Hi, we need a recorder for network cameras, for shops, schools and small warehouses that keep their footage on site. It's a rackmount unit with seven drive bays. The installer loads it, racks it and leaves it running day and night. When a drive fails, someone on site with no training swaps it from the front, with the rest still recording, without tools and with no more than 25 N at the finger. Each drive needs its own status light. Bays take 3.5 inch SATA drives; 2.5 inch ones should fit too, with screws if need be.

It goes in 2U of a 19 inch rack (EIA-310): at most 450 wide, 88 high and 370 mm deep, including whatever sticks out behind, and under 10.5 kg without drives. Our existing ears take four M4 screws a side, 17 and 42 mm behind the front and 34 mm above and below the middle. It gets racked loaded, so allow for 5 g knocks. Rooms run from 0 to 40 °C and drives must stay under 60 °C. On the front we want a small touchscreen, a gigabit RJ45 port, an SFP+ port, a hidden reset and a 2.4 GHz link to the installer's phone. Behind go a C14 mains inlet (100 to 240 V) and the socket for our backup unit, which gives 11.5 V and up to 16 A and needs a 64 x 19 mm window. Total draw stays under 180 W. No 12 mm finger may reach a fan blade or live part, even with a drive out.

We'll make 20,000 a year, priced mid-market. We're a sheet-metal and assembly shop. There's money for one set of tools per part, so no left and right versions of a part, and nobody on the line to fit or adjust things by hand.

The designer's answer:

**Seven drives in 87 mm**

I take a body of 442 x 325 x 87 mm. A 3.5 inch drive is 101.6 x 147 x 26.1, so on edge it is too tall for 2U and must lie flat. With tray walls and a divider it needs a pitch of 108, and four make 432, which fills the width. Two rows fit at a rise of 37.4.

Eight bays would leave no front for screen and ports. Seven leave one place, and I split it: the upper row starts 37 mm from the left side, for the screen, and ends 80 mm from the right, for the RJ45 and SFP+ ports. The other layout, drives loaded from above, needs no doors, but the unit must leave the rack for every swap.

The drives end 179.5 behind the front. A backplane stands at 183, with one socket per bay, because seven loose plugs can't be mated by an untrained hand. Behind it lie the main board on the right, the mains supply on the left and two fans.

**Holding and swapping a drive**

Four screws would need a tool. Instead, three 2.5 mm steel pins stand in the drive's side holes, each on a sprung tongue of the tray's wall. They pass the 2.64 least bore of a 6-32 thread and hold the drive on 1.5 mm of plain shank. A fingertip draws the right-hand tongue back from below. A 2.5 inch drive would lie where a fourth pin would stand, and takes four screws through the floor.

Seating a drive takes perhaps 20 N for the plug, and I add a foam buffer that presses the drive forward with about 25 N, so that a tray has no end play. Pushed straight in, that is 45 N or more, over the limit. So each tray has a door that is also a lever. Its pivot is 18 mm from the divider, where a heel enters a slot, and 80 mm from the light dot, where people press. The heel is the fulcrum, so the lever is 98 / 18 = 5.4 to 1. Opened to 24 degrees, the heel pries on a lug of the divider and moves the tray out 4.45 mm. The plug engages by 4.1, so at the drawn sizes it has parted before anyone pulls.

For the lock I weigh a separate release button against a push-push catch. A button takes width from a door that already fills its bay, and has to be explained. With the catch, one press opens and one push shuts. A heart-shaped cam behind the door guides a peg on a small swinging arm, and a centring spring returns the arm.

The door spring gives about 270 Nmm. Pressing starts at (270 + 25 x 18) / 98 = 7 N, and rises as the press moves the tray 0.6 mm further into the foam. Closing on the plug, with the foam at perhaps 45 N by then, takes about (65 x 18 + 280) / 98 = 15 N.

A 5 g knock on a loaded tray of 0.8 kg is 39 N, or 64 N with the buffer. The heel, 6.5 high and 2.6 thick at its root, then bends at 64 x 2.9 / 7.4 = 25 MPa. The peg takes (64 x 18 + 270) / 70 = 20 N and also sees about 25 MPa. Both are under half of what PC-ABS and acetal bear for a moment. The heel's sharp root, and creep under the standing load of 10 and 13 MPa, still have to be worked out.

**Air through a front full of doors**

The design draws 160 W. At a 15 K rise that needs 160 / (1.2 x 1005 x 15) = 9 l/s. Fans can't stand in front, so two of 70 mm pull from behind. Ten slots of 74 x 1.5 and the gaps round the doors give roughly 2,500 mm² of inlet, which costs some 20 Pa at 9 l/s, and the fans reach 160 Pa at zero flow. I expect about 17 l/s.

The backplane reaches down to the floor, so air from the lower slots must rise through windows in the deck into the lower bays. It leaves over the drives, through two slots of 60 x 7 per lower bay in the backplane and over its top edge. One window of 60 x 14 would have the same area, but would pass a 12 mm finger to the mains supply. A folded insulating film sends the left bays' share across the supply.

**Sheet, plastic and boards**

Base, cover and front panel are 1.2 mm steel. At 1.5 mm the half square metre of sheet would add 1.2 kg and use up nearly all the mass allowance. Base and cover are galvanised; the panel is cold-rolled steel; both skins are painted silver. At 20,000 a year stamping dies pay. They ask for one thickness, corner reliefs, holes clear of the bends and threads in drawn collars.

The cage is 1.0 mm decks and 0.8 mm dividers, joined by staked tabs, so nobody squares it up by hand. It stands on ten standoffs, on six beads that stiffen the base's floor. A screw on each side of every socket holds the backplane to the decks' tabs against the push of a drive.

Trays and doors are injection moulded in flame-rated PC-ABS, with side cores and 0.5 degree of draft. One tray fits all bays, 140,000 a year from one set of tools. The catch is acetal, to slide on the cam. Drive and catch pins are cold headed and knurled, and springs are stainless. An acrylic pipe in the tray's wall brings light from the backplane to a lens in the door. A 0.2 mm stainless shield in each tray rubs both dividers and presses on the drive, and so earths it.

I buy the drive sockets, ports, screen, antenna, inlet, fans, and a fused 200 W supply. The backup feed carries 160 / 11.5 = 13.9 A. It meets the supply's 12 V through one-way switches on the main board, so neither feeds the other. These switches, like the reset switch and the status LEDs, aren't drawn.

**Putting it together**

Standoffs are pressed in first. The dividers are staked to the open shelf, then deck and roof are staked on, and buffers and backplane follow. Main board, insulator and supply go into the base, then the cage, screwed from below, then earth lead, inlet and fans. The front panel goes on with its screen. The port board's 3.7 mm holes let the panel's windows place the ports before the M3 screws are tightened. The cover follows, then the loaded trays, with their doors open.

**Against the brief**

- Size: met. 442 wide of 450, 87 high of 88, and 332.4 deep of 370 over the pull tab of the backup socket's cap.
- Mass: met on a budget of 9.2 kg without drives, of 10.5; the first unit must be weighed.
- Ears: met for position, 17 and 42 behind the front and 34 off the middle. The screws may reach only 4 mm past the cover, short of the cage, and their M4 threads engage only 2.5 mm, but with 14 kg centred about 150 behind the front each screw sees some 70 N in shear at rest. A 5 g knock makes that 350 N, which is to be tested.
- Drives: met. Seven 3.5 inch without tools; 2.5 inch with screws.
- Swap while running, under 25 N: missed for untrained hands, since a tray that is pushed in by its door's free end folds the door. The forces, about 7 N to start a press and 15 N to close, are to be tested, since foam and plug vary. At the door's middle closing takes 1,450 / 55 = 26 N, so the buffer must be softer.
- 5 g knocks: about 25 MPa at heel and peg; to be tested.
- Drives under 60 °C: to be tested. I estimate the lower ones at 18 K over the room, so 58 °C at 40 °C, which is tight; the lower bays' flow must be worked out first.
- Day and night: not shown; the fans sit in the warmed air, about 48 °C in a 40 °C room, and their life at that must be had from their maker.
- Draw: met, 160 W of 180 (drives 7 x 9, processor 12, fans 2 x 8, all else 69); the main board spins the drives up in turn. Backup: met, 13.9 of 16 A, in a 64 x 19 window.
- Screen, ports and inlet: met. Reset and status lights: open until the switch and LEDs are drawn.
- Phone link: to be tested. The antenna sits behind steel and radiates through the openings. Unless its range can be shown, the panel needs a plastic window there, and an antenna that radiates through it.
- 12 mm finger: met by the sizes, except at the backup socket: with its cap off, a round tip dips 4.5 into the 11.6 mouth, and the pins start at 4. The one-way switches must be shown to keep them dead while the backup is unplugged, or they must sit deeper. Behind, the widest grille slot is 5.3. With a tray out, the drive socket's 12 V contacts lie in a 1.6 mm slot 175 mm deep, and the mains supply and fans lie behind the backplane. Its slots are 7 mm high and the gap over its top edge is 9.4, so a finger that got so deep would stop there, and the supply stands 13 mm further back. The jointed finger is still to be tried on the first unit.
- Price: not costed, and due before release. One tool set per part and no hand fitting: met.

Some weak spots stay open. With one fan stopped, the lower drives stay under 60 °C only in rooms below about 30 °C. The brief says 40, so one fan must be made to suffice, or the buyer asked. An open tray must be pushed at the door's hinge end or on the pad beside the light pipe; pushed at its free end, the door folds. That one can't stay, because people with no training will push there, by the dot. With the door open its spring is down to about half of the 270 Nmm and holds less than 2 N at the dot, while a loaded tray drags with some 0.8 x 9.81 x 0.3 = 2.4 N. Before release the door must be made to stay open under that push until its heel meets the divider. A detent or a stronger spring for this has to be worked out and tried, and the force for closing and the load on the peg checked again. The model doesn't have this change yet. The plug clears by only 0.35 mm when the door is fully open. The parts' play must be added up, and the lug brought forward to cover it. Nothing is sealed against water.

design.py (build123d, millimetres) builds the pieces and their assembly, and ends with product, the parts list, where each made piece names the folder of its shop programs. Its other words: bodies: what moves as one, the first standing still; joins: how the copies of a body hold; joints: a tree, each at 0 in the pose drawn; stops: copies that meet at the end of a range; followers: pushed along until they touch; springs: their two ends; cables: drawn only; order: each copy with the way it comes from, and how far; show: about six seconds of the product at work; bends: pressed aside as the other moves; yearly: how many are made in a year; spec: the ratings, loads, sizes and flows of such a product; tools: tool points with their payload. Part 1 of 2:

FILE: design.py
"""Seven-bay 2U network video recorder."""
import math

from build123d import *


# Case
W, D, H = 442, 325, 87
MID = H / 2
T, R = 1.2, 1  # sheet and inside bend radius
RO, PANEL_R = R + T, 0.6
LIP, SEAM = 12, 0.2  # the front panel wraps the corner by LIP
SKIN_X = W / 2 - T  # inner faces of the cover's sides and the front panel's lips
WALL_X, WALL_Y = SKIN_X - 0.15, D - T  # outer faces of the base's walls
VENT_L, VENT_W, VENT_PITCH, VENT_X, VENT_RISE = 74, 1.5, 77.3, 7.6, 39.7
SCREEN, SCREEN_X, SCREEN_T = 23, -204.2, 3
JACK_X, JACK_W, JACK_H, JACK_L = 173.4, 15.9, 13.4, 21.9
JACK_STOP = 10.2  # an RJ45 plug bottoms here, with its latch just behind the lips
SFP_X, SFP_W, SFP_H, SFP_L, SFP_T = 192, 14, 8.95, 48.8, 0.25  # SFP+ cage, SFF-8432
SFP_SOCKET, SFP_SLOT = (11, 9.5, 5.4), (9.4, 6, 1.3)  # its edge socket and the card's slot, INF-8074i: width, depth, height
SFP_CARD_Z = SFP_T + 2.75  # the middle of a module's card, as the module rests on the cage's floor
SFP_LAMP_Z, PORT_GAP, RESET = 66.3, 0.25, (206, 3.8)  # the ports' spring fingers bridge PORT_GAP to the panel
FRONT_SCREWS = [(7.4, MID + k * 28.5) for k in (-1, 0, 1)]
EAR_HOLES = [(y, MID + k * 34) for y in (17, 42) for k in (-1, 1)]  # M4, for EIA-310 2U rack ears; their screws may reach 4 past the cover's face
SIDE_SCREWS = [(y, 7.4) for y in (29.5, 256)]
REAR_SCREWS = [(-210, 6.5), (0, 10.5), (210, 6.5)]
FLAT_HEAD, FLAT_HEAD_T, SUNK = 5.5, 0.85, 0.25  # the cover's screws lie SUNK under its face
FAN_XS, GRILLE, SPOKE = (-39.25, 39.25), [(19.5, 24.5), (28.5, 33.8)], 3
FAN, FAN_T, FAN_PITCH, FAN_BORE, FAN_HUB = 70, 25, 61.5, 67, 33
FAN_SCREWS = [(x + i * FAN_PITCH / 2, MID + k * FAN_PITCH / 2) for x in FAN_XS for i in (-1, 1) for k in (-1, 1)]
INLET, INLET_FACE, INLET_CUT = (-173, 22), (34, 25.5), (27.5, 20)  # IEC 60320 C14
BACKUP, BACKUP_CUT, BACKUP_MOUTH, BACKUP_LAMP = (171, 17), (64, 19), (52, 11.6), (210, 17.4)

# Bays: left pitch line, top of the deck, count
PITCH, ROW, BAY_H, TRAY_MID = 108, 37.4, 29, 14.2
ROWS = [(-216, 10.6, 4), (-183.5, 10.6 + ROW, 3)]
BAYS = [(x + k * PITCH, z) for x, z, n in ROWS[::-1] for k in range(n)]
LINES = [[x + k * PITCH for k in range(n + 1)] for x, z, n in ROWS]
FLOOR_Z, SHELF_Z = ROWS[0][1], ROWS[1][1]
SCREEN_Z = SHELF_Z + TRAY_MID

# Drive cage
DECK_T, DECK_R, DIVIDER_T, DIVIDER_R, CAGE_FRONT, ROOF_FRONT = 1, 0.8, 0.8, 0.7, T + 1, 10
HEADROOM = ROW - DECK_T, ROW - DECK_T - 1  # lower and upper row; the roof's stake heads pass 1 under the cover
STOP_Y = 182  # the decks' tabs stop the trays here, and carry the backplane
CAGE_REAR = STOP_Y - DECK_R
TAB_H, TAB_HOLE, BAY_TABS = 10.5, 6, [(14, 52, 46), (96, 108, 102)]  # a tab on each side of a bay's socket: its two edges and its screw
TABS = [[[x + v for v in tab] for x in lines[:-1] for tab in BAY_TABS] for lines in LINES]
TABS[1] += [[x - 6, x + 6, x] for x in (-208, 208)]
APRONS = [(LINES[0][0], 176, 5.3), (-190, LINES[0][-1], 7.5)]  # the flange that stiffens a deck's front edge: its two ends and its depth
DECK_WINDOW_X, DECK_WINDOW, DECK_WINDOW_YS, COLLAR_GAPS = 45, (46, 68), (46, 134), [(0, 22.5), (36.5, 52)]
STAKES, STAKE_W, STAKE_HEAD = (29.5, 95, 168), 6, (7.5, 0.4, 1.8)
GUIDES, GUIDE_W, GUIDE_L, GUIDE_Z = (24.5, 34.5, 80, 92, 146, 164), 8, 2.2, 19.9
BEAD, BEAD_R, BEAD_H, BEAD_YS = (196, 12), 4, 4.4, (40, 64, 131, 155)  # overlapping beads stiffen the base's floor, and carry the cage
BEADS = [(x, y) for x in (-PITCH, PITCH) for y in BEAD_YS[::3]] + [(0, y) for y in BEAD_YS[1:3]]
FEET = BEADS + [(x, y) for x in (-201, 201) for y in BEAD_YS[::3]]
PORT_POSTS, RESET_POSTS, POST_L = [(x, y) for y in (18, 92) for x in (159, 207)], [(184, 14), (208, 14)], 4
STANDOFF_D, COLLAR_H, M3_HOLE, FOOT_HOLE, PORT_HOLE, FAN_SCREW_HEAD = 4.2, {3: 1.1, 4: 1.3}, 3.2, 3.4, 3.7, 6.8
BUFFER, BUFFER_GAP, BUFFER_X, GASKET = (24, 8, 3.2), 2.5, 28, (330, 3, 1.5)  # a buffer presses each tray's latch shut, and one the screen on its tape
BRACE, BRACE_Y, BRACE_H = (LINES[0][0], -192), T + SCREEN_T + BUFFER_GAP, 22  # the shelf's flange behind the screen

# Drive, SFF-8301 3.5 inch with its SATA plug; a 2.5 inch drive takes four M3 screws from below
DRIVE_W, DRIVE_L, DRIVE_H, DRIVE_END = 101.6, 147, 26.1, STOP_Y - BUFFER_GAP
DRIVE_HOLES, DRIVE_HOLE_Z = (DRIVE_END - 28.5 - 101.6, DRIVE_END - 28.5), 6.35
SATA_X, SATA_Z = PITCH / 2 + 20.68, 3.5
SMALL_DRIVE_HOLES = [(PITCH / 2 + 15.88 + k * 61.72 / 2, DRIVE_END - y) for k in (-1, 1) for y in (14, 90.6)]

# Tray, from its bay's left pitch line, the front face and the deck
TRAY_X, TRAY_IN, TRAY_H, WALL_H, RUNNER, BED = 0.65, 3, 28.3, 19, 0.7, 2.2
OVERTRAVEL, LEAD_IN = 0.7, (1.5, 5)  # a press on the door moves the tray this far into its buffer
TRAY_END = STOP_Y - OVERTRAVEL
WALL_END = TRAY_END - 1
BULKHEAD, BULKHEAD_T, RIB, DRAFT = 30.4, 1.5, 1.8, 0.5
CORNERS = [[(x, TRAY_END - LEAD_IN[1]), (x, TRAY_END), (x + hand * LEAD_IN[0], TRAY_END)] for x, hand in ((TRAY_X, 1), (PITCH - TRAY_X, -1))]
PIN_D, PIN_HEAD_T, PIN_POCKET, PIN_SEAT, PIN_Z = 2.5, 0.7, 4.9, 1.45, BED + DRIVE_HOLE_Z  # the pins pass the least bore of a 6-32 UNC-2B thread
PIPE_T, PIPE_H, PIPE_PEGS, PEG_D, PIPE_CRANK, PIPE_BEND = 1.2, 2.4, (40, 168), 1.6, 1.15, WALL_END - 7
PIPE_X = PITCH - TRAY_X - 0.1 - PIPE_T
TIGHT, GLUE_GAP = 0.02, 0.05  # knurled pins in plastic; glued seats
PIPE_ZS = TRAY_MID - PIPE_H / 2 - 0.05, TRAY_MID + PIPE_H / 2 + 0.05
PIPE_CHANNEL = [((PIPE_X, PITCH), (BULKHEAD, STOP_Y), PIPE_ZS), ((PITCH - TRAY_IN - 0.1, PITCH), (PIPE_BEND - 1, STOP_Y), PIPE_ZS)]
TONGUE, TONGUE_Z, SLIT = (-4.5, 26), (5.2, 11.9), 1.1  # each drive pin rides on a tongue of the wall: its free end and root, from the pin
PINS = [(-1, DRIVE_HOLES[0], 1), (-1, DRIVE_HOLES[1], -1), (1, DRIVE_HOLES[0], 1)]  # wall, place, way to the root; a 2.5 inch drive lies where a fourth would stand
WALLS = {-1: (0, TRAY_IN + 0.1), 1: (PITCH - TRAY_IN - 0.1, PITCH)}
TILT_ROOM = 1.2  # the left wall's top leans back, so that a drive that is tilted onto the left pins swings down inside the right wall
GRIP_L, GRIP_ROOM = 12, 10  # a grip hangs from the right tongue into a notch of the floor, where a fingertip draws it back from below
GRIP_YS = DRIVE_HOLES[0] + TONGUE[0] - SLIT, DRIVE_HOLES[0] + TONGUE[0] + GRIP_L + SLIT
WALL_SLITS = [(WALLS[hand], sorted(y + way * end for end in ends), zs) for hand, y, way in PINS for ends, zs in (
    ((TONGUE[0] - SLIT, TONGUE[0]), TONGUE_Z), ((TONGUE[0] - SLIT, TONGUE[1]), (TONGUE_Z[1], TONGUE_Z[1] + SLIT)),
    ((TONGUE[0] + (GRIP_L if hand > 0 else -SLIT), TONGUE[1]), (TONGUE_Z[0] - SLIT, TONGUE_Z[0])))]
WALL_SLITS += [(WALLS[1], (y, y + SLIT), (0, TONGUE_Z[0])) for y in (GRIP_YS[0], GRIP_YS[1] - SLIT)]

# Earth spring: a shield behind the tray's bulkhead. Two arms reach through the walls to the dividers, and a finger presses on the drive
LEAF_T, LEAF_W, LEAF_R, LEAF_SLIT, LEAF_Y, LEAF_PRELOAD = 0.2, 4, 1.2, 1, BULKHEAD + BULKHEAD_T, 4
SHIELD_W, SHIELD_H, ARM_Y, FINGER_Y = 101.6, 25.6, PIN_Z - BED, 16
ARM = dict(runs=(0.5, 6.5, 2.8), bends=(82, 40))
FINGER = dict(runs=(1, 5), bends=(8,))
WALL_SLITS += [(xs, (LEAF_Y, DRIVE_HOLES[0] + TONGUE[0] - SLIT), (PIN_Z - LEAF_W / 2 - 0.3, PIN_Z + LEAF_W / 2 + 0.3)) for xs in WALLS.values()]

# Door
DOOR_X, DOOR_H, DOOR_T, DOT_X, LENS_D = (2.9, 106.9), 27.8, 2, 98, 1.8
DOOR_DEPTH, DOOR_OPEN, DOOR_PRESS = 11, 24, 1.9
PIVOT, PIVOT_D, PIVOT_L, PIVOT_HOLE, KNUCKLE_H = (18, 5.8), 2.5, 27.6, 2.65, 14
DOOR_RIBS = (TRAY_MID - DOOR_H / 2, 1.7, 66), (KNUCKLE_H, 2, 84), (TRAY_MID + DOOR_H / 2 - 1.5, 1.5, 84)  # underside, thickness, right end

# The door's heel locks on the front edge of a slot in the divider. The door springs out to DOOR_FREE, where the heart has left the catch's peg,
# so that a push latches it again. Beyond that the heel pries on a lug behind the slot, and ejects the tray
HEEL_TIP, HEEL_T, HEEL_Z, DOOR_FREE, EJECT = -0.8, (2.3, 2.7), (19.5, 26), 9.4, 4.6
HEEL_SLOT, LUG_Y, LUG_X, LUG_W = (PIVOT[1], 14), 11.1, 2.2, 5.5
HEEL_WINDOW = (0, LUG_X + 0.4), (PIVOT[1] - 1.2, LEAF_Y + 1), (WALL_H, HEEL_Z[1] + 0.5)  # an upturned tray's wall meets the lug

# Push-push latch; the heart and its tooth are drawn about the peg at rest in the notch
CATCH, CATCH_Z, CATCH_ARM, CATCH_T, CATCH_W, CATCH_HUB, CATCH_PEG = (88, 24.5), 5.2, 18.5, 2, 4, 8.2, 2.4
CATCH_SWING, CATCH_MIDDLE, CAM_Z, POST_D = 23, 12, (8, 10), 2.4
CATCH_PIN_D, CATCH_PIN_L, CATCH_PIN_Z = 2.7, 11.8, CATCH_Z + CATCH_HUB + 0.2  # the pin bottoms in a blind hole, and so leaves the catch free
CATCH_STOP = -CATCH_W / 2 - POST_D / 2, -9  # where the arm meets its post
HEART = [(1.2, -0.1), (2.2, -0.1), (2.2, 4), (4.9, 11.2), (4.7, 12), (0.4, 6.2), (-5, 1.7), (-5, 0.5), (-4.2, 0.5), (-3.3, 1.2), (1.2, 1.2)]
TOOTH = [(-2.55, -4), (-1.55, -4), (-1.55, -1.7), (-2.55, -1.7)]

# Torsion springs: wire, coil radius, pitch, where the coil starts, degrees wound, legs. The catch's two legs press outward
# on a pair of posts on the catch and a pair on the tray, and so hold it at CATCH_MIDDLE from both sides
LEGS_ANGLE, CATCH_POSTS, TRAY_POSTS = 35, (5, 5, 2), (15, 20, 3)  # how far along the first and the last leg, diameter
DOOR_SPRING = dict(wire=1.4, radius=2.7, pitch=1.45, start=204, wound=6 * 360 + 65, legs=(16.2, 22))
CATCH_SPRING = dict(wire=0.8, radius=2.9, pitch=0.9, start=LEGS_ANGLE - CATCH_MIDDLE - 90, wound=5 * 360 + 180 + CATCH_MIDDLE, legs=(16.5, 21.5))
DOOR_PRELOAD, CATCH_PRELOAD, DOOR_SPRING_Z, CATCH_SPRING_Z = 48, 18 + CATCH_MIDDLE, 16.8, 7.85

# Boards and supply
PCB = 1.6
BACK_Y = STOP_Y + DECK_T
BACK_OUTLINE = [(-217, T + 0.5), (217, T + 0.5), (217, 74), (-217, 74)]  # down to the floor, so that the lower vents' air must rise through the bays
BACK_WINDOW, BACK_WINDOW_ZS = (60, 7), (32.5, 42.5)  # too narrow for a 12 mm finger
BACK_SCREWS = [(x, row[1] + TAB_HOLE) for row, tabs in zip(ROWS, TABS) for _, _, x in tabs]
BACK_PLUGS = {"power": (108, 38), "data 1": (-44, 66), "data 2": (155, 66)}
MAIN_Z, MAIN_OUTLINE = 6, [(-74, 196), (215, 196), (215, 319), (80, 319), (80, 294), (-74, 294)]
MAIN_SCREWS = [(-67, 203), (-67, 287), (72, 203), (72, 287), (208, 203), (208, 293), (134, 311)]
MAIN_PLUGS = {"supply": (-50, 246), "power": (108, 232), "data 1": (-44, 268), "data 2": (155, 244), "ports": (184, 203), "screen": (-52, 203),
              "fan 1": (-50, 288), "fan 2": (92, 308), "antenna": (198, 258)}
BACKUP_Y, BACKUP_L = WALL_Y - T - 0.2, 22
BACKUP_PITCH, BACKUP_ROW, JACK_ROW = 4.2, BACKUP_Y - 13.9, 19.8  # the sockets' first rows of pins
DATA_HOLES = [(0, 16, 2, 1.55)]  # a socket's larger holes, by rows: offset, pitch, count, diameter
BACKUP_HOLES = [(7.3, 11 * BACKUP_PITCH, 2, 3), (0, BACKUP_PITCH, 12, 1.8), (-5.5, BACKUP_PITCH, 12, 1.8)]
JACK_HOLES, SFP_HOLES = [(-8.89, 11.43, 2, 3.25), (-5.84, 15.49, 2, 1.6)], [(-6.2, 9.6, 2, 1.55)]
PORT_Z, PORT_OUTLINE = SHELF_Z - DECK_T + POST_L, [(152, 2), (183, 2), (183, 8), (214, 8), (214, 99), (152, 99)]
PORT_PLUGS = {"ports": (183, 90), "reset": (208, 70)}
RESET_T = 1.2  # puts the switch's stem level with the pinhole
RESET_Z, RESET_OUTLINE, RESET_PLUG = FLOOR_Z - POST_L - RESET_T, [(178, 3), (214, 3), (214, 21), (178, 21)], (196, 16)
CPU, CPU_W, CPU_H, PAD_T = (22, 250), 27, 2.4, 0.5
SINK_W, SINK_L, SINK_BASE, FIN_H, FIN_T, FIN_PITCH, FINS = 84, 70, 4, 35, 1.5, 6.2, 11
SINK_PINS = [(i * 37, k * 28) for i in (-1, 1) for k in (-1, 1)]
PUSH_PINS = [(CPU[0] + x, CPU[1] + y) for x, y in SINK_PINS]
SINK_Z, FIN_R = MAIN_Z + PCB + CPU_H + PAD_T, 0.5
PUSH_SPRING, PUSH_SPRING_D, PUSH_SPRING_WIRE = 7, 5, 0.6
SUPPLY, SUPPLY_SIZE, SUPPLY_Z = (-148, 236), (127, 76.2), 8
SUPPLY_SCREWS = [(SUPPLY[0] + i * 115.6 / 2, SUPPLY[1] + k * 64.8 / 2) for i in (-1, 1) for k in (-1, 1)]
FILM_T, FILM_HOLE, DUCT_X, DUCT_Y, DUCT_H = 0.5, 4.6, (T - WALL_X, -80), (195.5, 277), 84  # the insulator folds into a duct round the supply
DUCT_WINDOW, DUCT_WINDOW_Z, LEAD_HOLE, LEAD_Z = (125, 36), 24, (24, 12), 33
EARTH, STRIP = (-130, 298), (420, 12, 0.3)
ANTENNA, ANTENNA_SIZE = (154, 65.5), (18, 24, 2.5)
GASKETS = [(LINES[0][0] + GASKET[0] / 2, 7.3), ((LINES[1][0] + LINES[1][-1]) / 2, 79.6)]  # they bond the cage to the front panel

CUT, UP = Mode.SUBTRACT, (Align.CENTER, Align.CENTER, Align.MIN)


def front(x, z, y=0):
    """A plane that faces the front aisle."""
    return Plane((x, y, z), (1, 0, 0), (0, -1, 0))


def rear(x, z, y=D):
    return Plane((x, y, z), (-1, 0, 0), (0, 1, 0))


def side(hand, y, z, x=W / 2):
    return Plane((hand * x, y, z), (0, hand, 0), (hand, 0, 0))


def turned(point, degrees, about=(0, 0)):
    """A point, given from a pivot, after it has swung anticlockwise."""
    v = Vector(point).rotate(Axis.Z, degrees)
    return about[0] + v.X, about[1] + v.Y


def block(xs, ys, zs, mode=Mode.ADD):
    with Locations((sum(xs) / 2, sum(ys) / 2, sum(zs) / 2)):
        Box(abs(xs[1] - xs[0]), abs(ys[1] - ys[0]), abs(zs[1] - zs[0]), mode=mode)


def prism(plane, points, depth, taper=0, mode=Mode.ADD):
    with BuildSketch(plane) as profile:
        Polygon(*points, align=None)
    extrude(profile.sketch, depth, dir=plane.z_dir, taper=taper, mode=mode)


def bore(planes, d, depth):
    with Locations(*planes):
        Cylinder(d / 2, 2 * depth, mode=CUT)


def window(plane, size, radius=0.6):
    with BuildSketch(plane) as opening:
        RectangleRounded(*size, radius)
    extrude(opening.sketch, T, both=True, mode=CUT)


def flange(edge, out, rise, length, height, t=T, r=R):
    """A square bend and its leg, from the middle of a web's outer edge."""
    with BuildSketch(Plane(edge, out, Vector(out).cross(Vector(rise)))) as section:
        with Locations((0, r + t)):
            Circle(r + t)
            Circle(r, mode=CUT)
        Rectangle(r + t, r + t, align=Align.MIN, mode=Mode.INTERSECT)
        with Locations((r, r + t)):
            Rectangle(t, height - r - t, align=Align.MIN)
    extrude(section.sketch, length / 2, both=True)


def collars(planes, thread, t=T):
    """Drawn and tapped collars behind the faces that the screws meet."""
    with Locations(*[p.offset(-t - COLLAR_H[thread]) for p in planes]):
        Cylinder((thread + t) / 2, COLLAR_H[thread], align=UP)
    bore(planes, thread, 3)


def countersinks(planes, d):
    with Locations(*planes):
        CounterSinkHole(d / 2 - FLAT_HEAD_T, d / 2, T, 90)


def make_base():
    with BuildPart() as base:
        ys = (LIP + SEAM, WALL_Y - RO)
        block((RO - WALL_X, WALL_X - RO), ys, (0, T))
        top = H - RO - SEAM
        flange((0, ys[1], 0), (0, 1, 0), (0, 0, 1), 2 * (WALL_X - RO), top)
        for hand in (-1, 1):
            flange((hand * (WALL_X - RO), sum(ys) / 2, 0), (hand, 0, 0), (0, 0, 1), ys[1] - ys[0], top)
            block((hand * (WALL_X - T), hand * WALL_X), (RO + SEAM, ys[0]), (RO + 1, top))  # reaches into the front panel
            collars([side(hand, y, z, WALL_X) for y, z in FRONT_SCREWS + SIDE_SCREWS], 3)
            collars([side(hand, y, z, WALL_X) for y, z in EAR_HOLES], 4)
        collars([rear(x, z, WALL_Y) for x, z in REAR_SCREWS], 3)
        for z, mode in ((T, Mode.ADD), (0, CUT)):  # the beads also hide the heads of the cage's screws
            with BuildSketch(Plane.XY.offset(z)), Locations(*BEADS):
                RectangleRounded(*[size + 2 * BEAD_H for size in BEAD], BEAD_R + BEAD_H)
            extrude(amount=BEAD_H, taper=45, mode=mode)
        bore(FEET, FOOT_HOLE, BEAD_H + T)
        bore(MAIN_SCREWS + SUPPLY_SCREWS, STANDOFF_D, T)
        bore([EARTH], 4, T)
        bore([rear(x, MID, WALL_Y) for x in FAN_XS], FAN_BORE, T)
        countersinks([rear(x, z, WALL_Y) for x, z in FAN_SCREWS], FAN_SCREW_HEAD)
        window(rear(*INLET, WALL_Y), INLET_CUT, 2)
        window(rear(*BACKUP, WALL_Y), BACKUP_CUT)
        bore([rear(*BACKUP_LAMP, WALL_Y)], 5, T)
    return base.part


def make_cover():
    with BuildPart() as cover:
        ys = (LIP + SEAM, D - RO)
        block((RO - W / 2, W / 2 - RO), ys, (H - T, H))
        flange((0, ys[1], H), (0, 1, 0), (0, 0, -1), W - 2 * RO, H)
        block((SEAM - SKIN_X, SKIN_X - SEAM), (WALL_Y, D), (0, H - RO - 1))
        for hand in (-1, 1):
            flange((hand * (W / 2 - RO), sum(ys) / 2, H), (hand, 0, 0), (0, 0, -1), ys[1] - ys[0], H)
            block((hand * SKIN_X, hand * W / 2), (ys[1], D), (0, H - RO - 1))  # closes the rear corner
            bore([side(hand, y, z) for y, z in EAR_HOLES], 5, T)
            countersinks([side(hand, y, z) for y, z in SIDE_SCREWS], FLAT_HEAD + 2 * SUNK)
        countersinks([rear(x, z) for x, z in REAR_SCREWS], FLAT_HEAD + 2 * SUNK)
        with BuildSketch(*[rear(x, MID) for x in FAN_XS]):
            for inner, outer in GRILLE[::-1]:
                Circle(outer)
                Circle(inner, mode=CUT)
            with PolarLocations(FAN / 4, 3, start_angle=90):
                Rectangle(FAN / 2, SPOKE, mode=CUT)
        extrude(amount=-T, mode=CUT)
        window(rear(*INLET), [s + 0.6 for s in INLET_FACE], 1)
        window(rear(*BACKUP), BACKUP_CUT)
        bore([rear(*BACKUP_LAMP)], LENS_D + GLUE_GAP, T)
    return cover.part

def make_front_panel():
    with BuildPart() as panel:
        ro = PANEL_R + T
        block((ro - W / 2, W / 2 - ro), (0, T), (ro, H - ro))
        for hand in (-1, 1):  # the four corners keep a bend relief
            flange((0, 0, MID + hand * (MID - ro)), (0, 0, hand), (0, 1, 0), W - 2 * ro, LIP, r=PANEL_R)
            flange((hand * (W / 2 - ro), 0, MID), (hand, 0, 0), (0, 1, 0), H - 2 * ro, LIP, r=PANEL_R)
            block((hand * SKIN_X, hand * W / 2), (ro + 0.2, LIP), (0.6, H - 0.6))
            countersinks([side(hand, y, z) for y, z in FRONT_SCREWS], FLAT_HEAD)
        port_z = PORT_Z + PCB
        with BuildSketch(front(0, 0)):
            for x, z, n in ROWS:
                with Locations((x + n * PITCH / 2, z + TRAY_MID)):
                    Rectangle(n * PITCH + 0.4, BAY_H)
            with Locations((VENT_X, MID)), GridLocations(VENT_PITCH, 2 * VENT_RISE, 5, 2):
                Rectangle(VENT_L, VENT_W)
            with Locations((SCREEN_X, SCREEN_Z)):
                RectangleRounded(SCREEN, SCREEN, 2)
            with Locations((JACK_X, port_z + JACK_H / 2)):
                Rectangle(JACK_W + 2 * PORT_GAP, JACK_H + 2 * PORT_GAP)
            with Locations((SFP_X, port_z + SFP_T + SFP_H / 2)):
                Rectangle(SFP_W + 2 * (SFP_T + PORT_GAP), SFP_H + 2 * (SFP_T + PORT_GAP))
            with Locations((SFP_X, port_z)):
                Rectangle(6, 3.4)  # room for the module's latch
            with Locations((SFP_X, SFP_LAMP_Z)):
                Circle(1.2)
            with Locations(RESET):
                Circle(0.7)
        extrude(amount=-T, mode=CUT)
    return panel.part


def stake_slots(lines):
    with Locations(*[(x, y) for x in lines for y in STAKES]):
        Box(DIVIDER_T + 0.2, STAKE_W + 0.1, 2 * DECK_T, mode=CUT)


def deck(row, posts):
    """The sheet that a row of trays slides on."""
    with BuildPart() as sheet:
        half, start, (left, right, depth) = WALL_X - T - 0.4, CAGE_FRONT + DECK_T + DECK_R, APRONS[row]
        block((-half, half), (start, CAGE_REAR), (0, DECK_T))
        flange(((left + right) / 2, start, DECK_T), (0, -1, 0), (0, 0, -1), right - left, depth, DECK_T, DECK_R)
        for hand in (-1, 1):
            for ys in COLLAR_GAPS:  # these pass the base's collars and the reset lead
                block((hand * LINES[0][-1], hand * half), ys, (0, DECK_T), CUT)
        for left, right, _ in TABS[row]:
            flange(((left + right) / 2, CAGE_REAR, 0), (0, 1, 0), (0, 0, 1), right - left, DECK_T + TAB_H, DECK_T, DECK_R)
        collars([rear(x, DECK_T + TAB_HOLE, BACK_Y) for _, _, x in TABS[row]], 3, DECK_T)
        stake_slots(sum(LINES[:row + 1], []))
        bore(posts, STANDOFF_D, DECK_T)
        for x in LINES[row][:-1]:
            for y in DECK_WINDOW_YS:
                window(Plane((x + DECK_WINDOW_X, y, 0)), DECK_WINDOW, 4)
    return sheet.part


def make_deck():
    return deck(0, FEET + RESET_POSTS)


def make_shelf():
    with BuildPart() as shelf:
        add(deck(1, PORT_POSTS))
        root = BRACE_Y + DECK_T + DECK_R
        block((-W / 2, APRONS[1][0]), (0, root), (0, DECK_T), CUT)
        block((BRACE[1], APRONS[1][0]), (root, root + DECK_T), (0, DECK_T), CUT)  # bend relief
        flange((sum(BRACE) / 2, root, 0), (0, -1, 0), (0, 0, 1), BRACE[1] - BRACE[0], BRACE_H, DECK_T, DECK_R)
    return shelf.part


def make_roof():
    with BuildPart() as roof:
        block((LINES[1][0] - 5, LINES[1][-1] + 5), (ROOF_FRONT, CAGE_REAR), (0, DECK_T))
        stake_slots(LINES[1])
    return roof.part


def divider(row, staked):
    with BuildPart() as sheet:
        height, middle, root = HEADROOM[row], sum(HEEL_Z) / 2, LUG_Y + DIVIDER_T + DIVIDER_R
        with BuildSketch():
            with Locations((CAGE_FRONT, 0)):
                Rectangle(DRIVE_END - CAGE_FRONT, height, align=Align.MIN)
            with Locations(*[(y, height / 2) for y in STAKES]):
                Rectangle(STAKE_W, height + 2 * DECK_T + (0 if staked else 2 * math.prod(STAKE_HEAD) / STAKE_W / DIVIDER_T))
            with Locations((sum(HEEL_SLOT) / 2, middle)):
                Rectangle(HEEL_SLOT[1] - HEEL_SLOT[0], HEEL_Z[1] - HEEL_Z[0] + 1.6, mode=CUT)
            with Locations((root, middle)):
                Rectangle(HEEL_SLOT[1] - root, LUG_W, align=(Align.MIN, Align.CENTER))
            if row == 0:  # room for the shelf's front flange
                with Locations((CAGE_FRONT, height)):
                    Rectangle(2 * (DECK_T + DECK_R), 2 * (APRONS[1][2] - DECK_T + 0.4), mode=CUT)
        extrude(amount=DIVIDER_T / 2, both=True)
        flange((root, middle, -DIVIDER_T / 2), (-1, 0, 0), (0, 0, 1), LUG_W, LUG_X + DIVIDER_T / 2, DIVIDER_T, DIVIDER_R)
        if staked:
            with Locations(*[(y, height / 2) for y in STAKES]), GridLocations(0, height + 2 * DECK_T + STAKE_HEAD[1], 1, 2):
                Box(*STAKE_HEAD)
        for k, y in enumerate(GUIDES):  # lanced to either side in turn, they keep the trays' walls down
            ys, hand = (y - GUIDE_W / 2, y + GUIDE_W / 2), (-1) ** k
            block(ys, (GUIDE_Z, GUIDE_Z + GUIDE_L), (-1, 1), CUT)
            block(ys, (GUIDE_Z - DIVIDER_T / 2, GUIDE_Z + DIVIDER_T / 2), (-hand * DIVIDER_T / 2, hand * GUIDE_L))
    return sheet.part


def make_divider(staked=True):
    return divider(0, staked)


def make_upper_divider(staked=True):
    return divider(1, staked)


def spring_posts(sizes, angle, base):
    """A low post for the catch spring's first leg, and a high one for its last."""
    first, last, d = sizes
    across = CATCH_SPRING["radius"] + (CATCH_SPRING["wire"] + d) / 2
    low = CATCH_SPRING_Z + 1 - base
    return [(turned((-first, -across), angle), d / 2, low), (turned((-last, across), angle), d / 2, low + rise(**CATCH_SPRING))]


def make_tray():  # behind the door
    with BuildPart() as tray:
        right, bed = PITCH - TRAY_X, Plane.XY.offset(BED)
        with BuildSketch(Plane.XY.offset(RUNNER)):
            Polygon((TRAY_X, 17.6), (7.5, 17.6), (17, 13.2), (73, 13.2), (75, 9), (right, 9), (right, TRAY_END), (TRAY_X, TRAY_END), align=None)
            for x, y, width, length in ((44, 23, 38, 10), (22, 106, 20, 124), (70, 117, 48, 102)):
                with Locations((x, y)):
                    RectangleRounded(width, length, 4, mode=CUT)
        extrude(amount=BED - RUNNER)
        with Locations(*[Plane((x, y, RUNNER), z_dir=(0, 0, -1)) for x, y in SMALL_DRIVE_HOLES]):
            CounterSinkHole(1.7, 2.6, BED, 90)
        for outside, inside, start, end, top in ((TRAY_X, 1.9, 0.4, LEAF_Y, TRAY_H), (TRAY_X, TRAY_IN, 21, WALL_END, WALL_H),  # thinner beside the door
                                                 (right, PITCH - TRAY_IN, BULKHEAD, WALL_END, WALL_H)):
            lean = math.copysign((top - BED) * math.tan(math.radians(DRAFT)), outside - inside)
            prism(front(0, 0, end), [(outside, 0), (inside, 0), (inside, BED), (inside + lean, top), (outside, top)], end - start)
        prism(front(0, 0, WALL_END), [(TRAY_IN, TONGUE_Z[1]), (TRAY_IN, WALL_H), (TRAY_IN - TILT_ROOM, WALL_H)], WALL_END - LEAF_Y, mode=CUT)
        block((PITCH - TRAY_IN - GRIP_ROOM, PITCH - TRAY_IN), GRIP_YS, (0, BED), CUT)
        prism(Plane.YZ, [(WALL_END - 6, WALL_H), (WALL_END, WALL_H - 2), (WALL_END, WALL_H)], PITCH, mode=CUT)  # lead-ins above, below and at the sides
        prism(Plane.YZ, [(TRAY_END - LEAD_IN[1], 0), (TRAY_END, 0), (TRAY_END, LEAD_IN[0])], PITCH, mode=CUT)
        for corner in CORNERS:
            prism(Plane.XY, corner, WALL_H, mode=CUT)
        prism(bed, [(1, BULKHEAD), (PITCH - HEEL_WINDOW[0][1], BULKHEAD), (PITCH - HEEL_WINDOW[0][1], LEAF_Y), (1, LEAF_Y)], TRAY_H - BED, DRAFT)
        end, depth, back = DOOR_X[0] - PIVOT[0], DOOR_DEPTH - PIVOT[1], BULKHEAD + 0.4
        a, b = [turned((x, depth), -DOOR_OPEN, PIVOT) for x in (end, end + 2.3)]
        prism(bed, [a, b, (b[0], back), (a[0], back)], 22, DRAFT)  # stops the open door, and seats its spring
        with BuildSketch(bed):  # a closed cell ties the knuckle to that stop
            Polygon(PIVOT, (PIVOT[0], BULKHEAD), *[turned((x, depth + RIB / 2), -DOOR_OPEN, PIVOT) for x in (end + 1, end + 3.3)], align=None)
            cell = offset(amount=-RIB / 2, mode=Mode.PRIVATE)
            offset(amount=RIB / 2)
            add(cell, mode=CUT)
            with Locations(PIVOT):
                Circle(2.7)
        extrude(amount=KNUCKLE_H - BED, taper=DRAFT)
        bore([PIVOT], PIVOT_D - TIGHT, KNUCKLE_H)
        x, y = turned((DOT_X + 8 - PIVOT[0], DOOR_T - PIVOT[1]), DOOR_PRESS, PIVOT)
        prism(bed, [(x - RIB, y), (x, y), (x, back), (x - RIB, back)], 9, DRAFT)  # takes the finger's push
        pad = [(x - 4, y), (x, y), (x, y + 6), (x - RIB, y + 6), (x - RIB, y + RIB), (x - 4, y + RIB)]
        prism(bed, pad, 22, DRAFT)  # the thumb pushes an open tray here, and spares the light pipe
        block((CATCH[0] - 8, CATCH[0] + 8), (10, 10 + RIB), (BED, CATCH_Z - 0.2))  # carries the catch's arm
        posts = [((0, 0), 2.8, CATCH_Z - BED), (turned(CATCH_STOP, -CATCH_SWING), POST_D / 2, CATCH_Z + CATCH_T - BED)]
        for (x, y), radius, height in posts + spring_posts(TRAY_POSTS, LEGS_ANGLE, BED):
            with Locations((CATCH[0] + x, CATCH[1] + y, BED)):
                Cone(radius + height / 100, radius, height, align=UP)
        bore([(*CATCH, CATCH_PIN_Z)], CATCH_PIN_D - TIGHT, CATCH_PIN_L)
        for recess in (HEEL_WINDOW, *PIPE_CHANNEL, *WALL_SLITS):
            block(*recess, CUT)
        bore([side(1, y, TRAY_MID, PIPE_X) for y in PIPE_PEGS], PEG_D + GLUE_GAP, 1.5)
        bore(pin_seats(), PIN_D - TIGHT, 2)
        with Locations(*pin_seats()):
            Cylinder(PIN_POCKET / 2, 1, align=UP, mode=CUT)
    return tray.part


def pin_seats():
    return [Plane((PITCH / 2 + hand * (PITCH / 2 - PIN_SEAT), y, PIN_Z), z_dir=(hand, 0, 0)) for hand, y, _ in PINS]


def make_door():
    with BuildPart() as door:
        left, low, high, back = DOOR_X[0], TRAY_MID - DOOR_H / 2, TRAY_MID + DOOR_H / 2, rear(0, 0, DOOR_T)
        block(DOOR_X, (0, DOOR_T), (low, high))
        fillet(door.edges().filter_by(Axis.Z).group_by(Axis.X)[0].sort_by(Axis.Y)[0], 1.5)
        with BuildSketch(back):  # end wall and ribs; the middle one rests on the knuckle
            with Locations((-left, low)):
                Rectangle(2, DOOR_H, align=(Align.MAX, Align.MIN))
            for z, thickness, end in DOOR_RIBS:
                with Locations((-left, z)):
                    Rectangle(end - left, thickness, align=(Align.MAX, Align.MIN))
        extrude(amount=DOOR_DEPTH - DOOR_T, taper=DRAFT)
        heel = [(HEEL_TIP, 0), (left + 1, 0), (left + 1, HEEL_T[1]), (HEEL_TIP, HEEL_T[0])]
        prism(Plane((0, PIVOT[1], HEEL_Z[0])), heel, HEEL_Z[1] - HEEL_Z[0])
        bore([PIVOT], PIVOT_HOLE, high)
        x, y = CATCH[0], CATCH[1] - CATCH_ARM
        prism(back, [(6 - x, CAM_Z[1]), (-5.5 - x, CAM_Z[1]), (-5.5 - x, CAM_Z[1] + RIB), (6 - x, CAM_Z[1] + RIB)], y + 12.3 - DOOR_T, DRAFT)
        for cam in (HEART, TOOTH):
            prism(Plane((x, y, CAM_Z[0])), cam, CAM_Z[1] - CAM_Z[0] + 0.5)
        bore([front(DOT_X, TRAY_MID)], LENS_D + GLUE_GAP, DOOR_T)
    return door.part


def make_catch():
    posts = spring_posts(CATCH_POSTS, LEGS_ANGLE - CATCH_MIDDLE, CATCH_Z + CATCH_T)
    with BuildPart() as catch:
        tip = CATCH_PEG / 2 + 0.2
        with BuildSketch():
            Circle(3.5)
            Polygon((CATCH_W / 2, 0), (-CATCH_W / 2, 0), (-CATCH_W / 2, -10), (-tip, -CATCH_ARM), (tip, -CATCH_ARM), (CATCH_W / 2, -10), align=None)
            with Locations((0, -CATCH_ARM)):
                Circle(tip)
            with Locations(Rot(0, 0, -2 * CATCH_SWING - 2 * math.degrees(math.atan2(-CATCH_STOP[0], -CATCH_STOP[1])))):
                Rectangle(CATCH_W, 10, align=(Align.CENTER, Align.MAX))  # the tail meets the arm's post from the other side
            for (x, y), radius, _ in posts:
                SlotCenterPoint((x / 2, y / 2), (x, y), 2 * radius + 0.8)
        extrude(amount=CATCH_T)
        Cone(2.35, 2.25, CATCH_HUB, align=UP)
        for place, radius, height in posts + [((0, -CATCH_ARM), CATCH_PEG / 2, CAM_Z[1] - 0.3 - CATCH_Z - CATCH_T)]:
            with Locations((*place, CATCH_T)):
                Cylinder(radius, height, align=UP)
        bore([(0, 0)], CATCH_PIN_D + 0.2, CATCH_HUB)
    return catch.part


def rise(pitch, wound, **_):
    return pitch * wound / 360


def spring_path(radius, pitch, start, wound, legs, **_):
    coil = Helix(pitch, rise(pitch, wound), radius).rotate(Axis.Z, start)
    ways = [Vector(0, 1).rotate(Axis.Z, a) for a in (start, start + wound)]
    return coil, coil @ 0 - ways[0] * legs[0], coil @ 1 + ways[1] * legs[1]


def torsion_spring(sizes):
    coil, first, last = spring_path(**sizes)
    with BuildPart() as spring:
        with BuildSketch(Plane(coil @ 0, z_dir=coil % 0)):
            Circle(sizes["wire"] / 2)
        sweep(path=coil, is_frenet=True)
        ends = spring.faces().filter_by(GeomType.PLANE).sort_by(Axis.Z)
        for end, way in zip(ends, (first - coil @ 0, last - coil @ 1)):
            extrude(end, way.length, dir=way)
    return spring.part


def make_door_spring():
    return torsion_spring(DOOR_SPRING)


def make_catch_spring():
    return torsion_spring(CATCH_SPRING)


def headed_pin(head, d, length, point):
    with BuildPart() as pin:
        Cylinder(head / 2, PIN_HEAD_T, align=UP)
        with Locations((0, 0, -length)):
            Cylinder(d / 2, length, align=UP)
        chamfer(pin.edges().sort_by(Axis.Z)[0], point)
    return pin.part


def make_drive_pin():  # its plain shank stands 1.5 deep in a drive's 6-32 side hole
    return headed_pin(4.6, PIN_D, 3.8, 0.5)


def make_catch_pin():
    return headed_pin(5.8, CATCH_PIN_D, CATCH_PIN_L, 0.4)


def make_door_pivot():
    with BuildPart() as pivot:
        Cylinder(PIVOT_D / 2, PIVOT_L, align=UP)
        chamfer(pivot.edges().filter_by(GeomType.CIRCLE), 0.25)
    return pivot.part


def leaf(root, way, runs, bends):
    """A springy strip that runs on from the shield, and bends toward the drive."""
    with BuildSketch(Plane(root, way, Vector(way).cross(Vector(0, 0, 1)))) as section:
        with BuildLine():
            edge = Line((0, LEAF_T / 2), (runs[0], LEAF_T / 2))
            for angle, run in zip(bends, runs[1:]):
                edge = JernArc(edge @ 1, edge % 1, LEAF_R + LEAF_T / 2, angle)
                edge = Line(edge @ 1, edge @ 1 + (edge % 1) * run)
        trace(line_width=LEAF_T)
    extrude(section.sketch, LEAF_W / 2, both=True)


def make_earth_spring():
    with BuildPart() as shield:
        block((-SHIELD_W / 2, SHIELD_W / 2), (0, SHIELD_H), (0, LEAF_T))
        block((-LEAF_W / 2 - LEAF_SLIT, LEAF_W / 2 + LEAF_SLIT), (FINGER_Y - sum(FINGER["runs"]) - LEAF_SLIT, FINGER_Y), (0, LEAF_T), CUT)
        leaf((0, FINGER_Y, 0), (0, -1, 0), **FINGER)
        for hand in (-1, 1):
            leaf((hand * SHIELD_W / 2, ARM_Y, 0), (hand, 0, 0), **ARM)
    return shield.part


def make_light_pipe():
    with BuildPart() as pipe:
        outer, nose = PIPE_X + PIPE_T, 0.9
        with BuildSketch() as outline:
            Polygon((DOT_X - nose, 6.2), (DOT_X + nose, 6.2), (DOT_X + nose, 9), (outer, 26), (outer, PIPE_BEND), (outer - PIPE_CRANK, WALL_END),
                    (PIPE_X - PIPE_CRANK, WALL_END), (PIPE_X, PIPE_BEND), (PIPE_X, 26.5), (DOT_X - nose, 9.5), align=None)
            fillet(outline.vertices().filter_by_position(Axis.Y, 8, 30), 10)
        extrude(amount=PIPE_H / 2, both=True)
        with Locations(*[Plane((PIPE_X, y, 0), z_dir=(-1, 0, 0)) for y in PIPE_PEGS]):
            Cylinder(PEG_D / 2, 1, align=UP)
    return pipe.part


def make_lens():
    with BuildPart() as lens:
        Cylinder(LENS_D / 2, DOOR_T, align=UP)
        with Locations((0, 0, -1)):
            Cylinder(2.2, 1, align=UP)
    return lens.part

def make_socket_cap():
    with BuildPart() as cap:
        with BuildSketch():
            RectangleRounded(BACKUP_CUT[0] - 0.5, BACKUP_CUT[1] - 0.5, 0.8)
        extrude(amount=D - BACKUP_Y + 0.4)
        with BuildSketch(cap.faces().sort_by(Axis.Z)[-1]):  # pull tab
            RectangleRounded(2.5, 11, 1)
        extrude(amount=7, taper=2)
        with BuildSketch():  # rim that grips in the socket's mouth
            RectangleRounded(BACKUP_MOUTH[0] + 0.3, BACKUP_MOUTH[1] + 0.3, 2)
            RectangleRounded(BACKUP_MOUTH[0] - 3, BACKUP_MOUTH[1] - 3, 1, mode=CUT)
        extrude(amount=-3)
    return cap.part


def circuit_board(outline, screws, sockets=(), thickness=PCB, hole=M3_HOLE):
    with BuildPart() as board:
        prism(Plane.XY, outline, thickness)
        fillet(board.edges().filter_by(Axis.Z), 1)
        bore(screws, hole, PCB)
        for (x, y), rows in sockets:
            for offset, pitch, count, d in rows:
                with Locations((x, y + offset)), GridLocations(pitch, 0, count, 1):
                    Hole(d / 2)
    return board.part


def make_backplane():
    with BuildPart() as board:
        add(circuit_board(BACK_OUTLINE, BACK_SCREWS, [(BACK_PLUGS[name], DATA_HOLES) for name in ("data 1", "data 2")]))
        for x in LINES[0][:-1]:
            for z in BACK_WINDOW_ZS:
                window(Plane((x + PITCH / 2, z, PCB / 2)), BACK_WINDOW, 2)
    return board.part


def make_main_board():
    sockets = [(MAIN_PLUGS[name], DATA_HOLES) for name in ("data 1", "data 2")] + [((BACKUP[0], BACKUP_ROW), BACKUP_HOLES)]
    return circuit_board(MAIN_OUTLINE, MAIN_SCREWS + PUSH_PINS, sockets)


def make_port_board():  # its wide holes let the front panel place the ports before the screws are tightened
    return circuit_board(PORT_OUTLINE, PORT_POSTS, [((JACK_X, JACK_ROW), JACK_HOLES), ((SFP_X, SFP_L), SFP_HOLES)], hole=PORT_HOLE)


def make_reset_board():
    return circuit_board(RESET_OUTLINE, RESET_POSTS, thickness=RESET_T)


def make_heat_sink():
    with BuildPart() as sink:
        with BuildSketch(Plane.XZ) as section:
            Rectangle(SINK_W, SINK_BASE, align=(Align.CENTER, Align.MIN))
            with GridLocations(FIN_PITCH, 0, FINS, 1):
                Rectangle(FIN_T, SINK_BASE + FIN_H, align=(Align.CENTER, Align.MIN))
            fillet(section.vertices(), FIN_R)
        extrude(amount=SINK_L / 2, both=True)
        bore(SINK_PINS, M3_HOLE, SINK_BASE)
    return sink.part


def make_push_spring():
    return tube(PUSH_SPRING_D, PUSH_SPRING_D - 2 * PUSH_SPRING_WIRE, PUSH_SPRING)


def make_insulator():  # it lies under the supply, and lets the left bays' air pass only across it
    with BuildPart() as film:
        xs, zs, y, depth = (DUCT_X[0] + 2 * FILM_T, DUCT_X[1] - 2 * FILM_T), (T + 2 * FILM_T, T + DUCT_H), DUCT_Y[0], DUCT_Y[1] - DUCT_Y[0]
        block(xs, (y, y + FILM_T), zs)
        flange((sum(xs) / 2, y, zs[0]), (0, 0, -1), (0, 1, 0), xs[1] - xs[0], depth, FILM_T, FILM_T)
        for x, hand, length in zip(xs, (-1, 1), (12, depth)):
            flange((x, y, sum(zs) / 2), (hand, 0, 0), (0, 1, 0), zs[1] - zs[0], length, FILM_T, FILM_T)
        window(front(sum(xs) / 2, DUCT_WINDOW_Z, y), DUCT_WINDOW, 3)
        window(side(1, MAIN_PLUGS["supply"][1], LEAD_Z, DUCT_X[1]), LEAD_HOLE, 3)
        bore([(*place, T) for place in SUPPLY_SCREWS], FILM_HOLE, FILM_T)
    return film.part


# Bought parts
def tube(outer, inner, length):
    with BuildPart() as part:
        Cylinder(outer / 2, length, align=UP)
        bore([(0, 0)], inner, length)
    return part.part


def slab(*size):
    with BuildPart() as part:
        Box(*size, align=UP)
    return part.part


def screw(head, d, length, pan=0):
    """Cross-recessed; a pan head stands on z = 0, an undercut flat head lies under it."""
    with BuildPart() as part:
        with Locations((0, 0, -length)):
            Cylinder(d / 2, length, align=UP)
        if pan:
            Cylinder(head / 2, pan, align=UP)
            fillet(part.edges().sort_by(Axis.Z)[-1], pan / 2)
        else:
            with Locations((0, 0, -FLAT_HEAD_T)):
                Cone(head / 2 - FLAT_HEAD_T, head / 2, FLAT_HEAD_T, align=UP)
        with Locations((0, 0, pan)), PolarLocations(0, 2, angular_range=180):
            Box(head / 2, 0.6, 2.4, mode=CUT)
    return part.part


def make_stud():
    with BuildPart() as stud:
        Cylinder(2, 10, align=UP)
    return stud.part


def make_nut():
    with BuildPart() as nut:
        with BuildSketch():
            RegularPolygon(3.5, 6, major_radius=False)
            Circle(2, mode=CUT)
        extrude(amount=3.2)
    return nut.part


def make_ring_terminal():
    with BuildPart() as ring:
        add(tube(8, 4.3, 0.8))
        block((-8, -3), (-2, 2), (0, 0.8))
        with Locations(Plane((-7, 0, 2), z_dir=(-1, 0, 0))):
            Cylinder(2.1, 10, align=UP)
    return ring.part


def make_push_pin():
    with BuildPart() as pin:
        grip = SINK_Z - MAIN_Z + SINK_BASE + PUSH_SPRING
        with BuildSketch(Plane.XZ):
            Polygon((0, -3), (1, -3), (2, 0), (1.5, 0), (1.5, grip), (3, grip), (3, grip + 1.5), (0, grip + 1.5), align=None)
        revolve()
        Box(1.1, 5, 10, mode=CUT)
    return pin.part


def make_drive():
    with BuildPart() as drive:
        block((-DRIVE_W / 2, DRIVE_W / 2), (DRIVE_END - DRIVE_L, DRIVE_END), (0, DRIVE_H))
        fillet(drive.edges().filter_by(Axis.Z), 2)
        bore([side(hand, y, DRIVE_HOLE_Z, DRIVE_W / 2) for hand in (-1, 1) for y in DRIVE_HOLES], 2.8, 4)
        with Locations(rear(SATA_X - PITCH / 2, SATA_Z, DRIVE_END)):
            Box(42.7, 5.6, 15, mode=CUT)
            with Locations((0, 0, -7.5)):
                Box(33.4, 1.2, 7, align=UP)  # the plug's tongue
    return drive.part


def make_sata_socket():
    with BuildPart() as socket:
        Box(41.9, 4.8, 10.1, align=UP)
        chamfer(socket.edges().group_by(Axis.Z)[-1], 1.2)  # guide posts lead the contacts by 2
        block((-17.6, 17.6), (-3, 3), (8.1, 11), CUT)
        block((-17.1, 17.1), (-0.8, 0.8), (3, 9), CUT)
    return socket.part


def port_fingers(width, height):
    """A shield's spring fingers, as they lie pressed against the bare edges of the panel's window"""
    for k in (-1, 1):
        block((-width / 2 - PORT_GAP, width / 2 + PORT_GAP), (0.3, 4), (height / 2 + k * 1.4, height / 2 + k * 3.4))
        block((k * 2, k * 5), (0.3, 4), (height / 2, height + PORT_GAP))


def make_jack():  # RJ45, latch up
    with BuildPart() as jack:
        block((-JACK_W / 2, JACK_W / 2), (0, JACK_L), (0, JACK_H))
        port_fingers(JACK_W, JACK_H)
        for width, top in ((11.9, 8.85), (6.3, 10.6), (4.1, 12.4)):
            block((-width / 2, width / 2), (0, JACK_STOP), (2, top), CUT)
        block((-3.15, 3.15), (1.6, JACK_STOP), (2, 12.4), CUT)  # the latch catches behind the lips
        for hand in (-1, 1):
            block((hand * 3.8, hand * 7.4), (0, 1), (10, 12.4), CUT)
    return jack.part


def make_sfp_cage():
    with BuildPart() as cage:
        block((-SFP_W / 2 - SFP_T, SFP_W / 2 + SFP_T), (0, SFP_L), (0, SFP_H + 2 * SFP_T))
        port_fingers(SFP_W + 2 * SFP_T, SFP_H + 2 * SFP_T)
        block((-SFP_W / 2, SFP_W / 2), (0, SFP_L - SFP_T), (SFP_T, SFP_H + SFP_T), CUT)
        for hand in (-1, 1):  # the latch tongue, and its window for the module's post
            block((hand * 2.6, hand * 3.1), (0, 8), (0, SFP_T), CUT)
        block((-1.45, 1.45), (1.5, 4.5), (0, SFP_T), CUT)
        mouth = SFP_L - SFP_SOCKET[1]
        block((-SFP_SOCKET[0] / 2, SFP_SOCKET[0] / 2), (mouth, SFP_L - SFP_T), (0, SFP_SOCKET[2]))  # the 20-way edge socket
        with Locations((0, mouth + SFP_SLOT[1] / 2, SFP_CARD_Z)):
            Box(*SFP_SLOT, mode=CUT)
    return cage.part


def make_sfp_pipe():
    with BuildPart() as pipe:
        z = SFP_LAMP_Z - PORT_Z - PCB
        with Locations(rear(0, z, 0)):
            Cylinder(1.1, 4, align=UP)
        prism(Plane.YZ.offset(-1.1), [(2, z - 1.1), (SFP_L + 3, z - 1.1), (SFP_L + 3, 1.5), (SFP_L + 5.2, 1.5), (SFP_L + 5.2, z - 1.1), (SFP_L + 3, z + 1.1),
                                      (2, z + 1.1)], 2.2)
        for y in (12, 40):
            block((-1.1, 1.1), (y, y + 6), (SFP_H + 2 * SFP_T, z))
    return pipe.part


def make_screen():
    with BuildPart() as screen:
        with BuildSketch():
            RectangleRounded(SCREEN - 0.2, SCREEN - 0.2, 1.9)
        extrude(amount=T)
        block((-13.1, 13.1), (-13.2, 16), (-SCREEN_T, 0))
    return screen.part


def make_backup_socket():
    with BuildPart() as socket:
        z = BACKUP[1] - MAIN_Z - PCB
        block((-28, 28), (-BACKUP_L, 0), (0, z + 7.6))
        with BuildSketch(rear(0, z, 0)):
            RectangleRounded(*BACKUP_MOUTH, 2)
        extrude(amount=-12, mode=CUT)
        with Locations(rear(0, z, -12)), GridLocations(BACKUP_PITCH, BACKUP_PITCH, 12, 2):
            Box(1.1, 1.1, 8, align=UP)
    return socket.part


def make_inlet():
    with BuildPart() as inlet:
        with BuildSketch():
            RectangleRounded(*INLET_FACE, 1)
        extrude(amount=3)
        with BuildSketch():
            RectangleRounded(INLET_CUT[0] - 0.4, INLET_CUT[1] - 0.4, 2.3)
        extrude(amount=-16)
        prism(Plane.XY.offset(-13.5), [(-12.3, -8.3), (12.3, -8.3), (12.3, 3.3), (7.3, 8.3), (-7.3, 8.3), (-12.3, 3.3)], 16.5, mode=CUT)
        for x, y, length in ((-7, -2, 12), (7, -2, 12), (0, 2, 15)):  # earth makes first
            block((x - 1, x + 1), (y - 2, y + 2), (-14, length - 13.5))
            block((x - 0.4, x + 0.4), (y - 3.15, y + 3.15), (-24, -15))
        for hand in (-1, 1):
            x = INLET_CUT[0] / 2
            prism(Plane.XZ.offset(-4), [(hand * (x - 0.5), -T - 0.1), (hand * (x + 0.7), -T - 0.1), (hand * (x - 0.5), -T - 7)], 8)
    return inlet.part


def make_supply():
    with BuildPart() as supply:
        Box(*SUPPLY_SIZE, PCB, align=UP)
        bore([(x - SUPPLY[0], y - SUPPLY[1]) for x, y in SUPPLY_SCREWS], 3.6, PCB)
        for xs, ys, top in (((8, 38), (-17, 17), 30), ((-50, -32), (-26, -4), 24), ((0, 4), (-32, 32), 32), ((42, 46), (-32, 32), 32),
                            ((-61, -52), (6, 22), 12), ((51, 61), (-4, 24), 12)):  # transformer, choke, two sinks, mains and output terminals
            block(xs, ys, (PCB, top))
        with Locations((-14, 0, PCB)):
            Cylinder(12.5, 30, align=UP)
    return supply.part


def make_fan_frame():
    with BuildPart() as frame:
        with BuildSketch():
            RectangleRounded(FAN, FAN, 3.5)
        extrude(amount=FAN_T)
        bore([(0, 0)], FAN_BORE, FAN_T)
        Cylinder(FAN_HUB / 2, 3, align=UP)
        with PolarLocations(FAN / 3 + 1, 3, start_angle=90):
            Box(FAN / 3 - 4, SPOKE, 3, align=UP)
        with GridLocations(FAN_PITCH, FAN_PITCH, 2, 2):
            Cylinder(2.15, FAN_T, align=UP, mode=CUT)
    return frame.part


def make_fan_rotor():
    with BuildPart() as rotor:
        with Locations((0, 0, 3.4)):
            Cylinder(FAN_HUB / 2, FAN_T - 4, align=UP)
        with Locations(*[Rot(0, 0, k * 360 / 7) * Pos(23, 0, 14) * Rot(45, 0, 0) for k in range(7)]):
            Box(20, 22, 1.2)
        Cylinder(FAN_BORE / 2 - 1, FAN_T, align=UP, mode=Mode.INTERSECT)
    return rotor.part


def each_bay(part, place=Location()):
    return [Pos(x, 0, z) * place * part for x, z in BAYS]


def at(planes, part):
    return [Location(p) * part for p in planes]


if __name__ == "__main__":
    flat_screw, pan_screw, lens, drive_pin = screw(FLAT_HEAD, 3, 4), screw(5.6, 3, 5, 2.4), make_lens(), make_drive_pin()
    main_top, port_top, hang = MAIN_Z + PCB, PORT_Z + PCB, Rot(180, 0, 0)
    fans = [front(x, MID, WALL_Y - T) for x in FAN_XS]
    light, buffer = slab(3.6, 1, 2.4), slab(*BUFFER)
    assembly = Compound(children=[
        Location() * make_base(),  # Base-1
        Location() * make_cover(),  # Cover-1
        Location() * make_front_panel(),  # Front panel-1
        Pos(0, 0, FLOOR_Z - DECK_T) * make_deck(),  # Deck-1
        Pos(0, 0, SHELF_Z - DECK_T) * make_shelf(),  # Shelf-1
        Pos(0, 0, SHELF_Z + HEADROOM[1]) * make_roof(),  # Cage roof-1
        *at([side(1, 0, FLOOR_Z, x) for x in LINES[0]], make_divider()),  # Divider
        *at([side(1, 0, SHELF_Z, x) for x in LINES[1]], make_upper_divider()),  # Upper divider
        *each_bay(buffer, Location(front(BUFFER_X, BED + 0.2 + BUFFER[1] / 2, STOP_Y))),  # Buffer
        Location(front(sum(BRACE) / 2, SCREEN_Z, BRACE_Y)) * buffer,  # Screen buffer-1
        *each_bay(make_tray()),  # Tray
        *each_bay(make_door()),  # Door
        *each_bay(make_door_pivot(), Pos(*PIVOT, TRAY_MID - PIVOT_L / 2)),  # Door pivot
        *each_bay(make_door_spring(), Pos(*PIVOT, DOOR_SPRING_Z)),  # Door spring
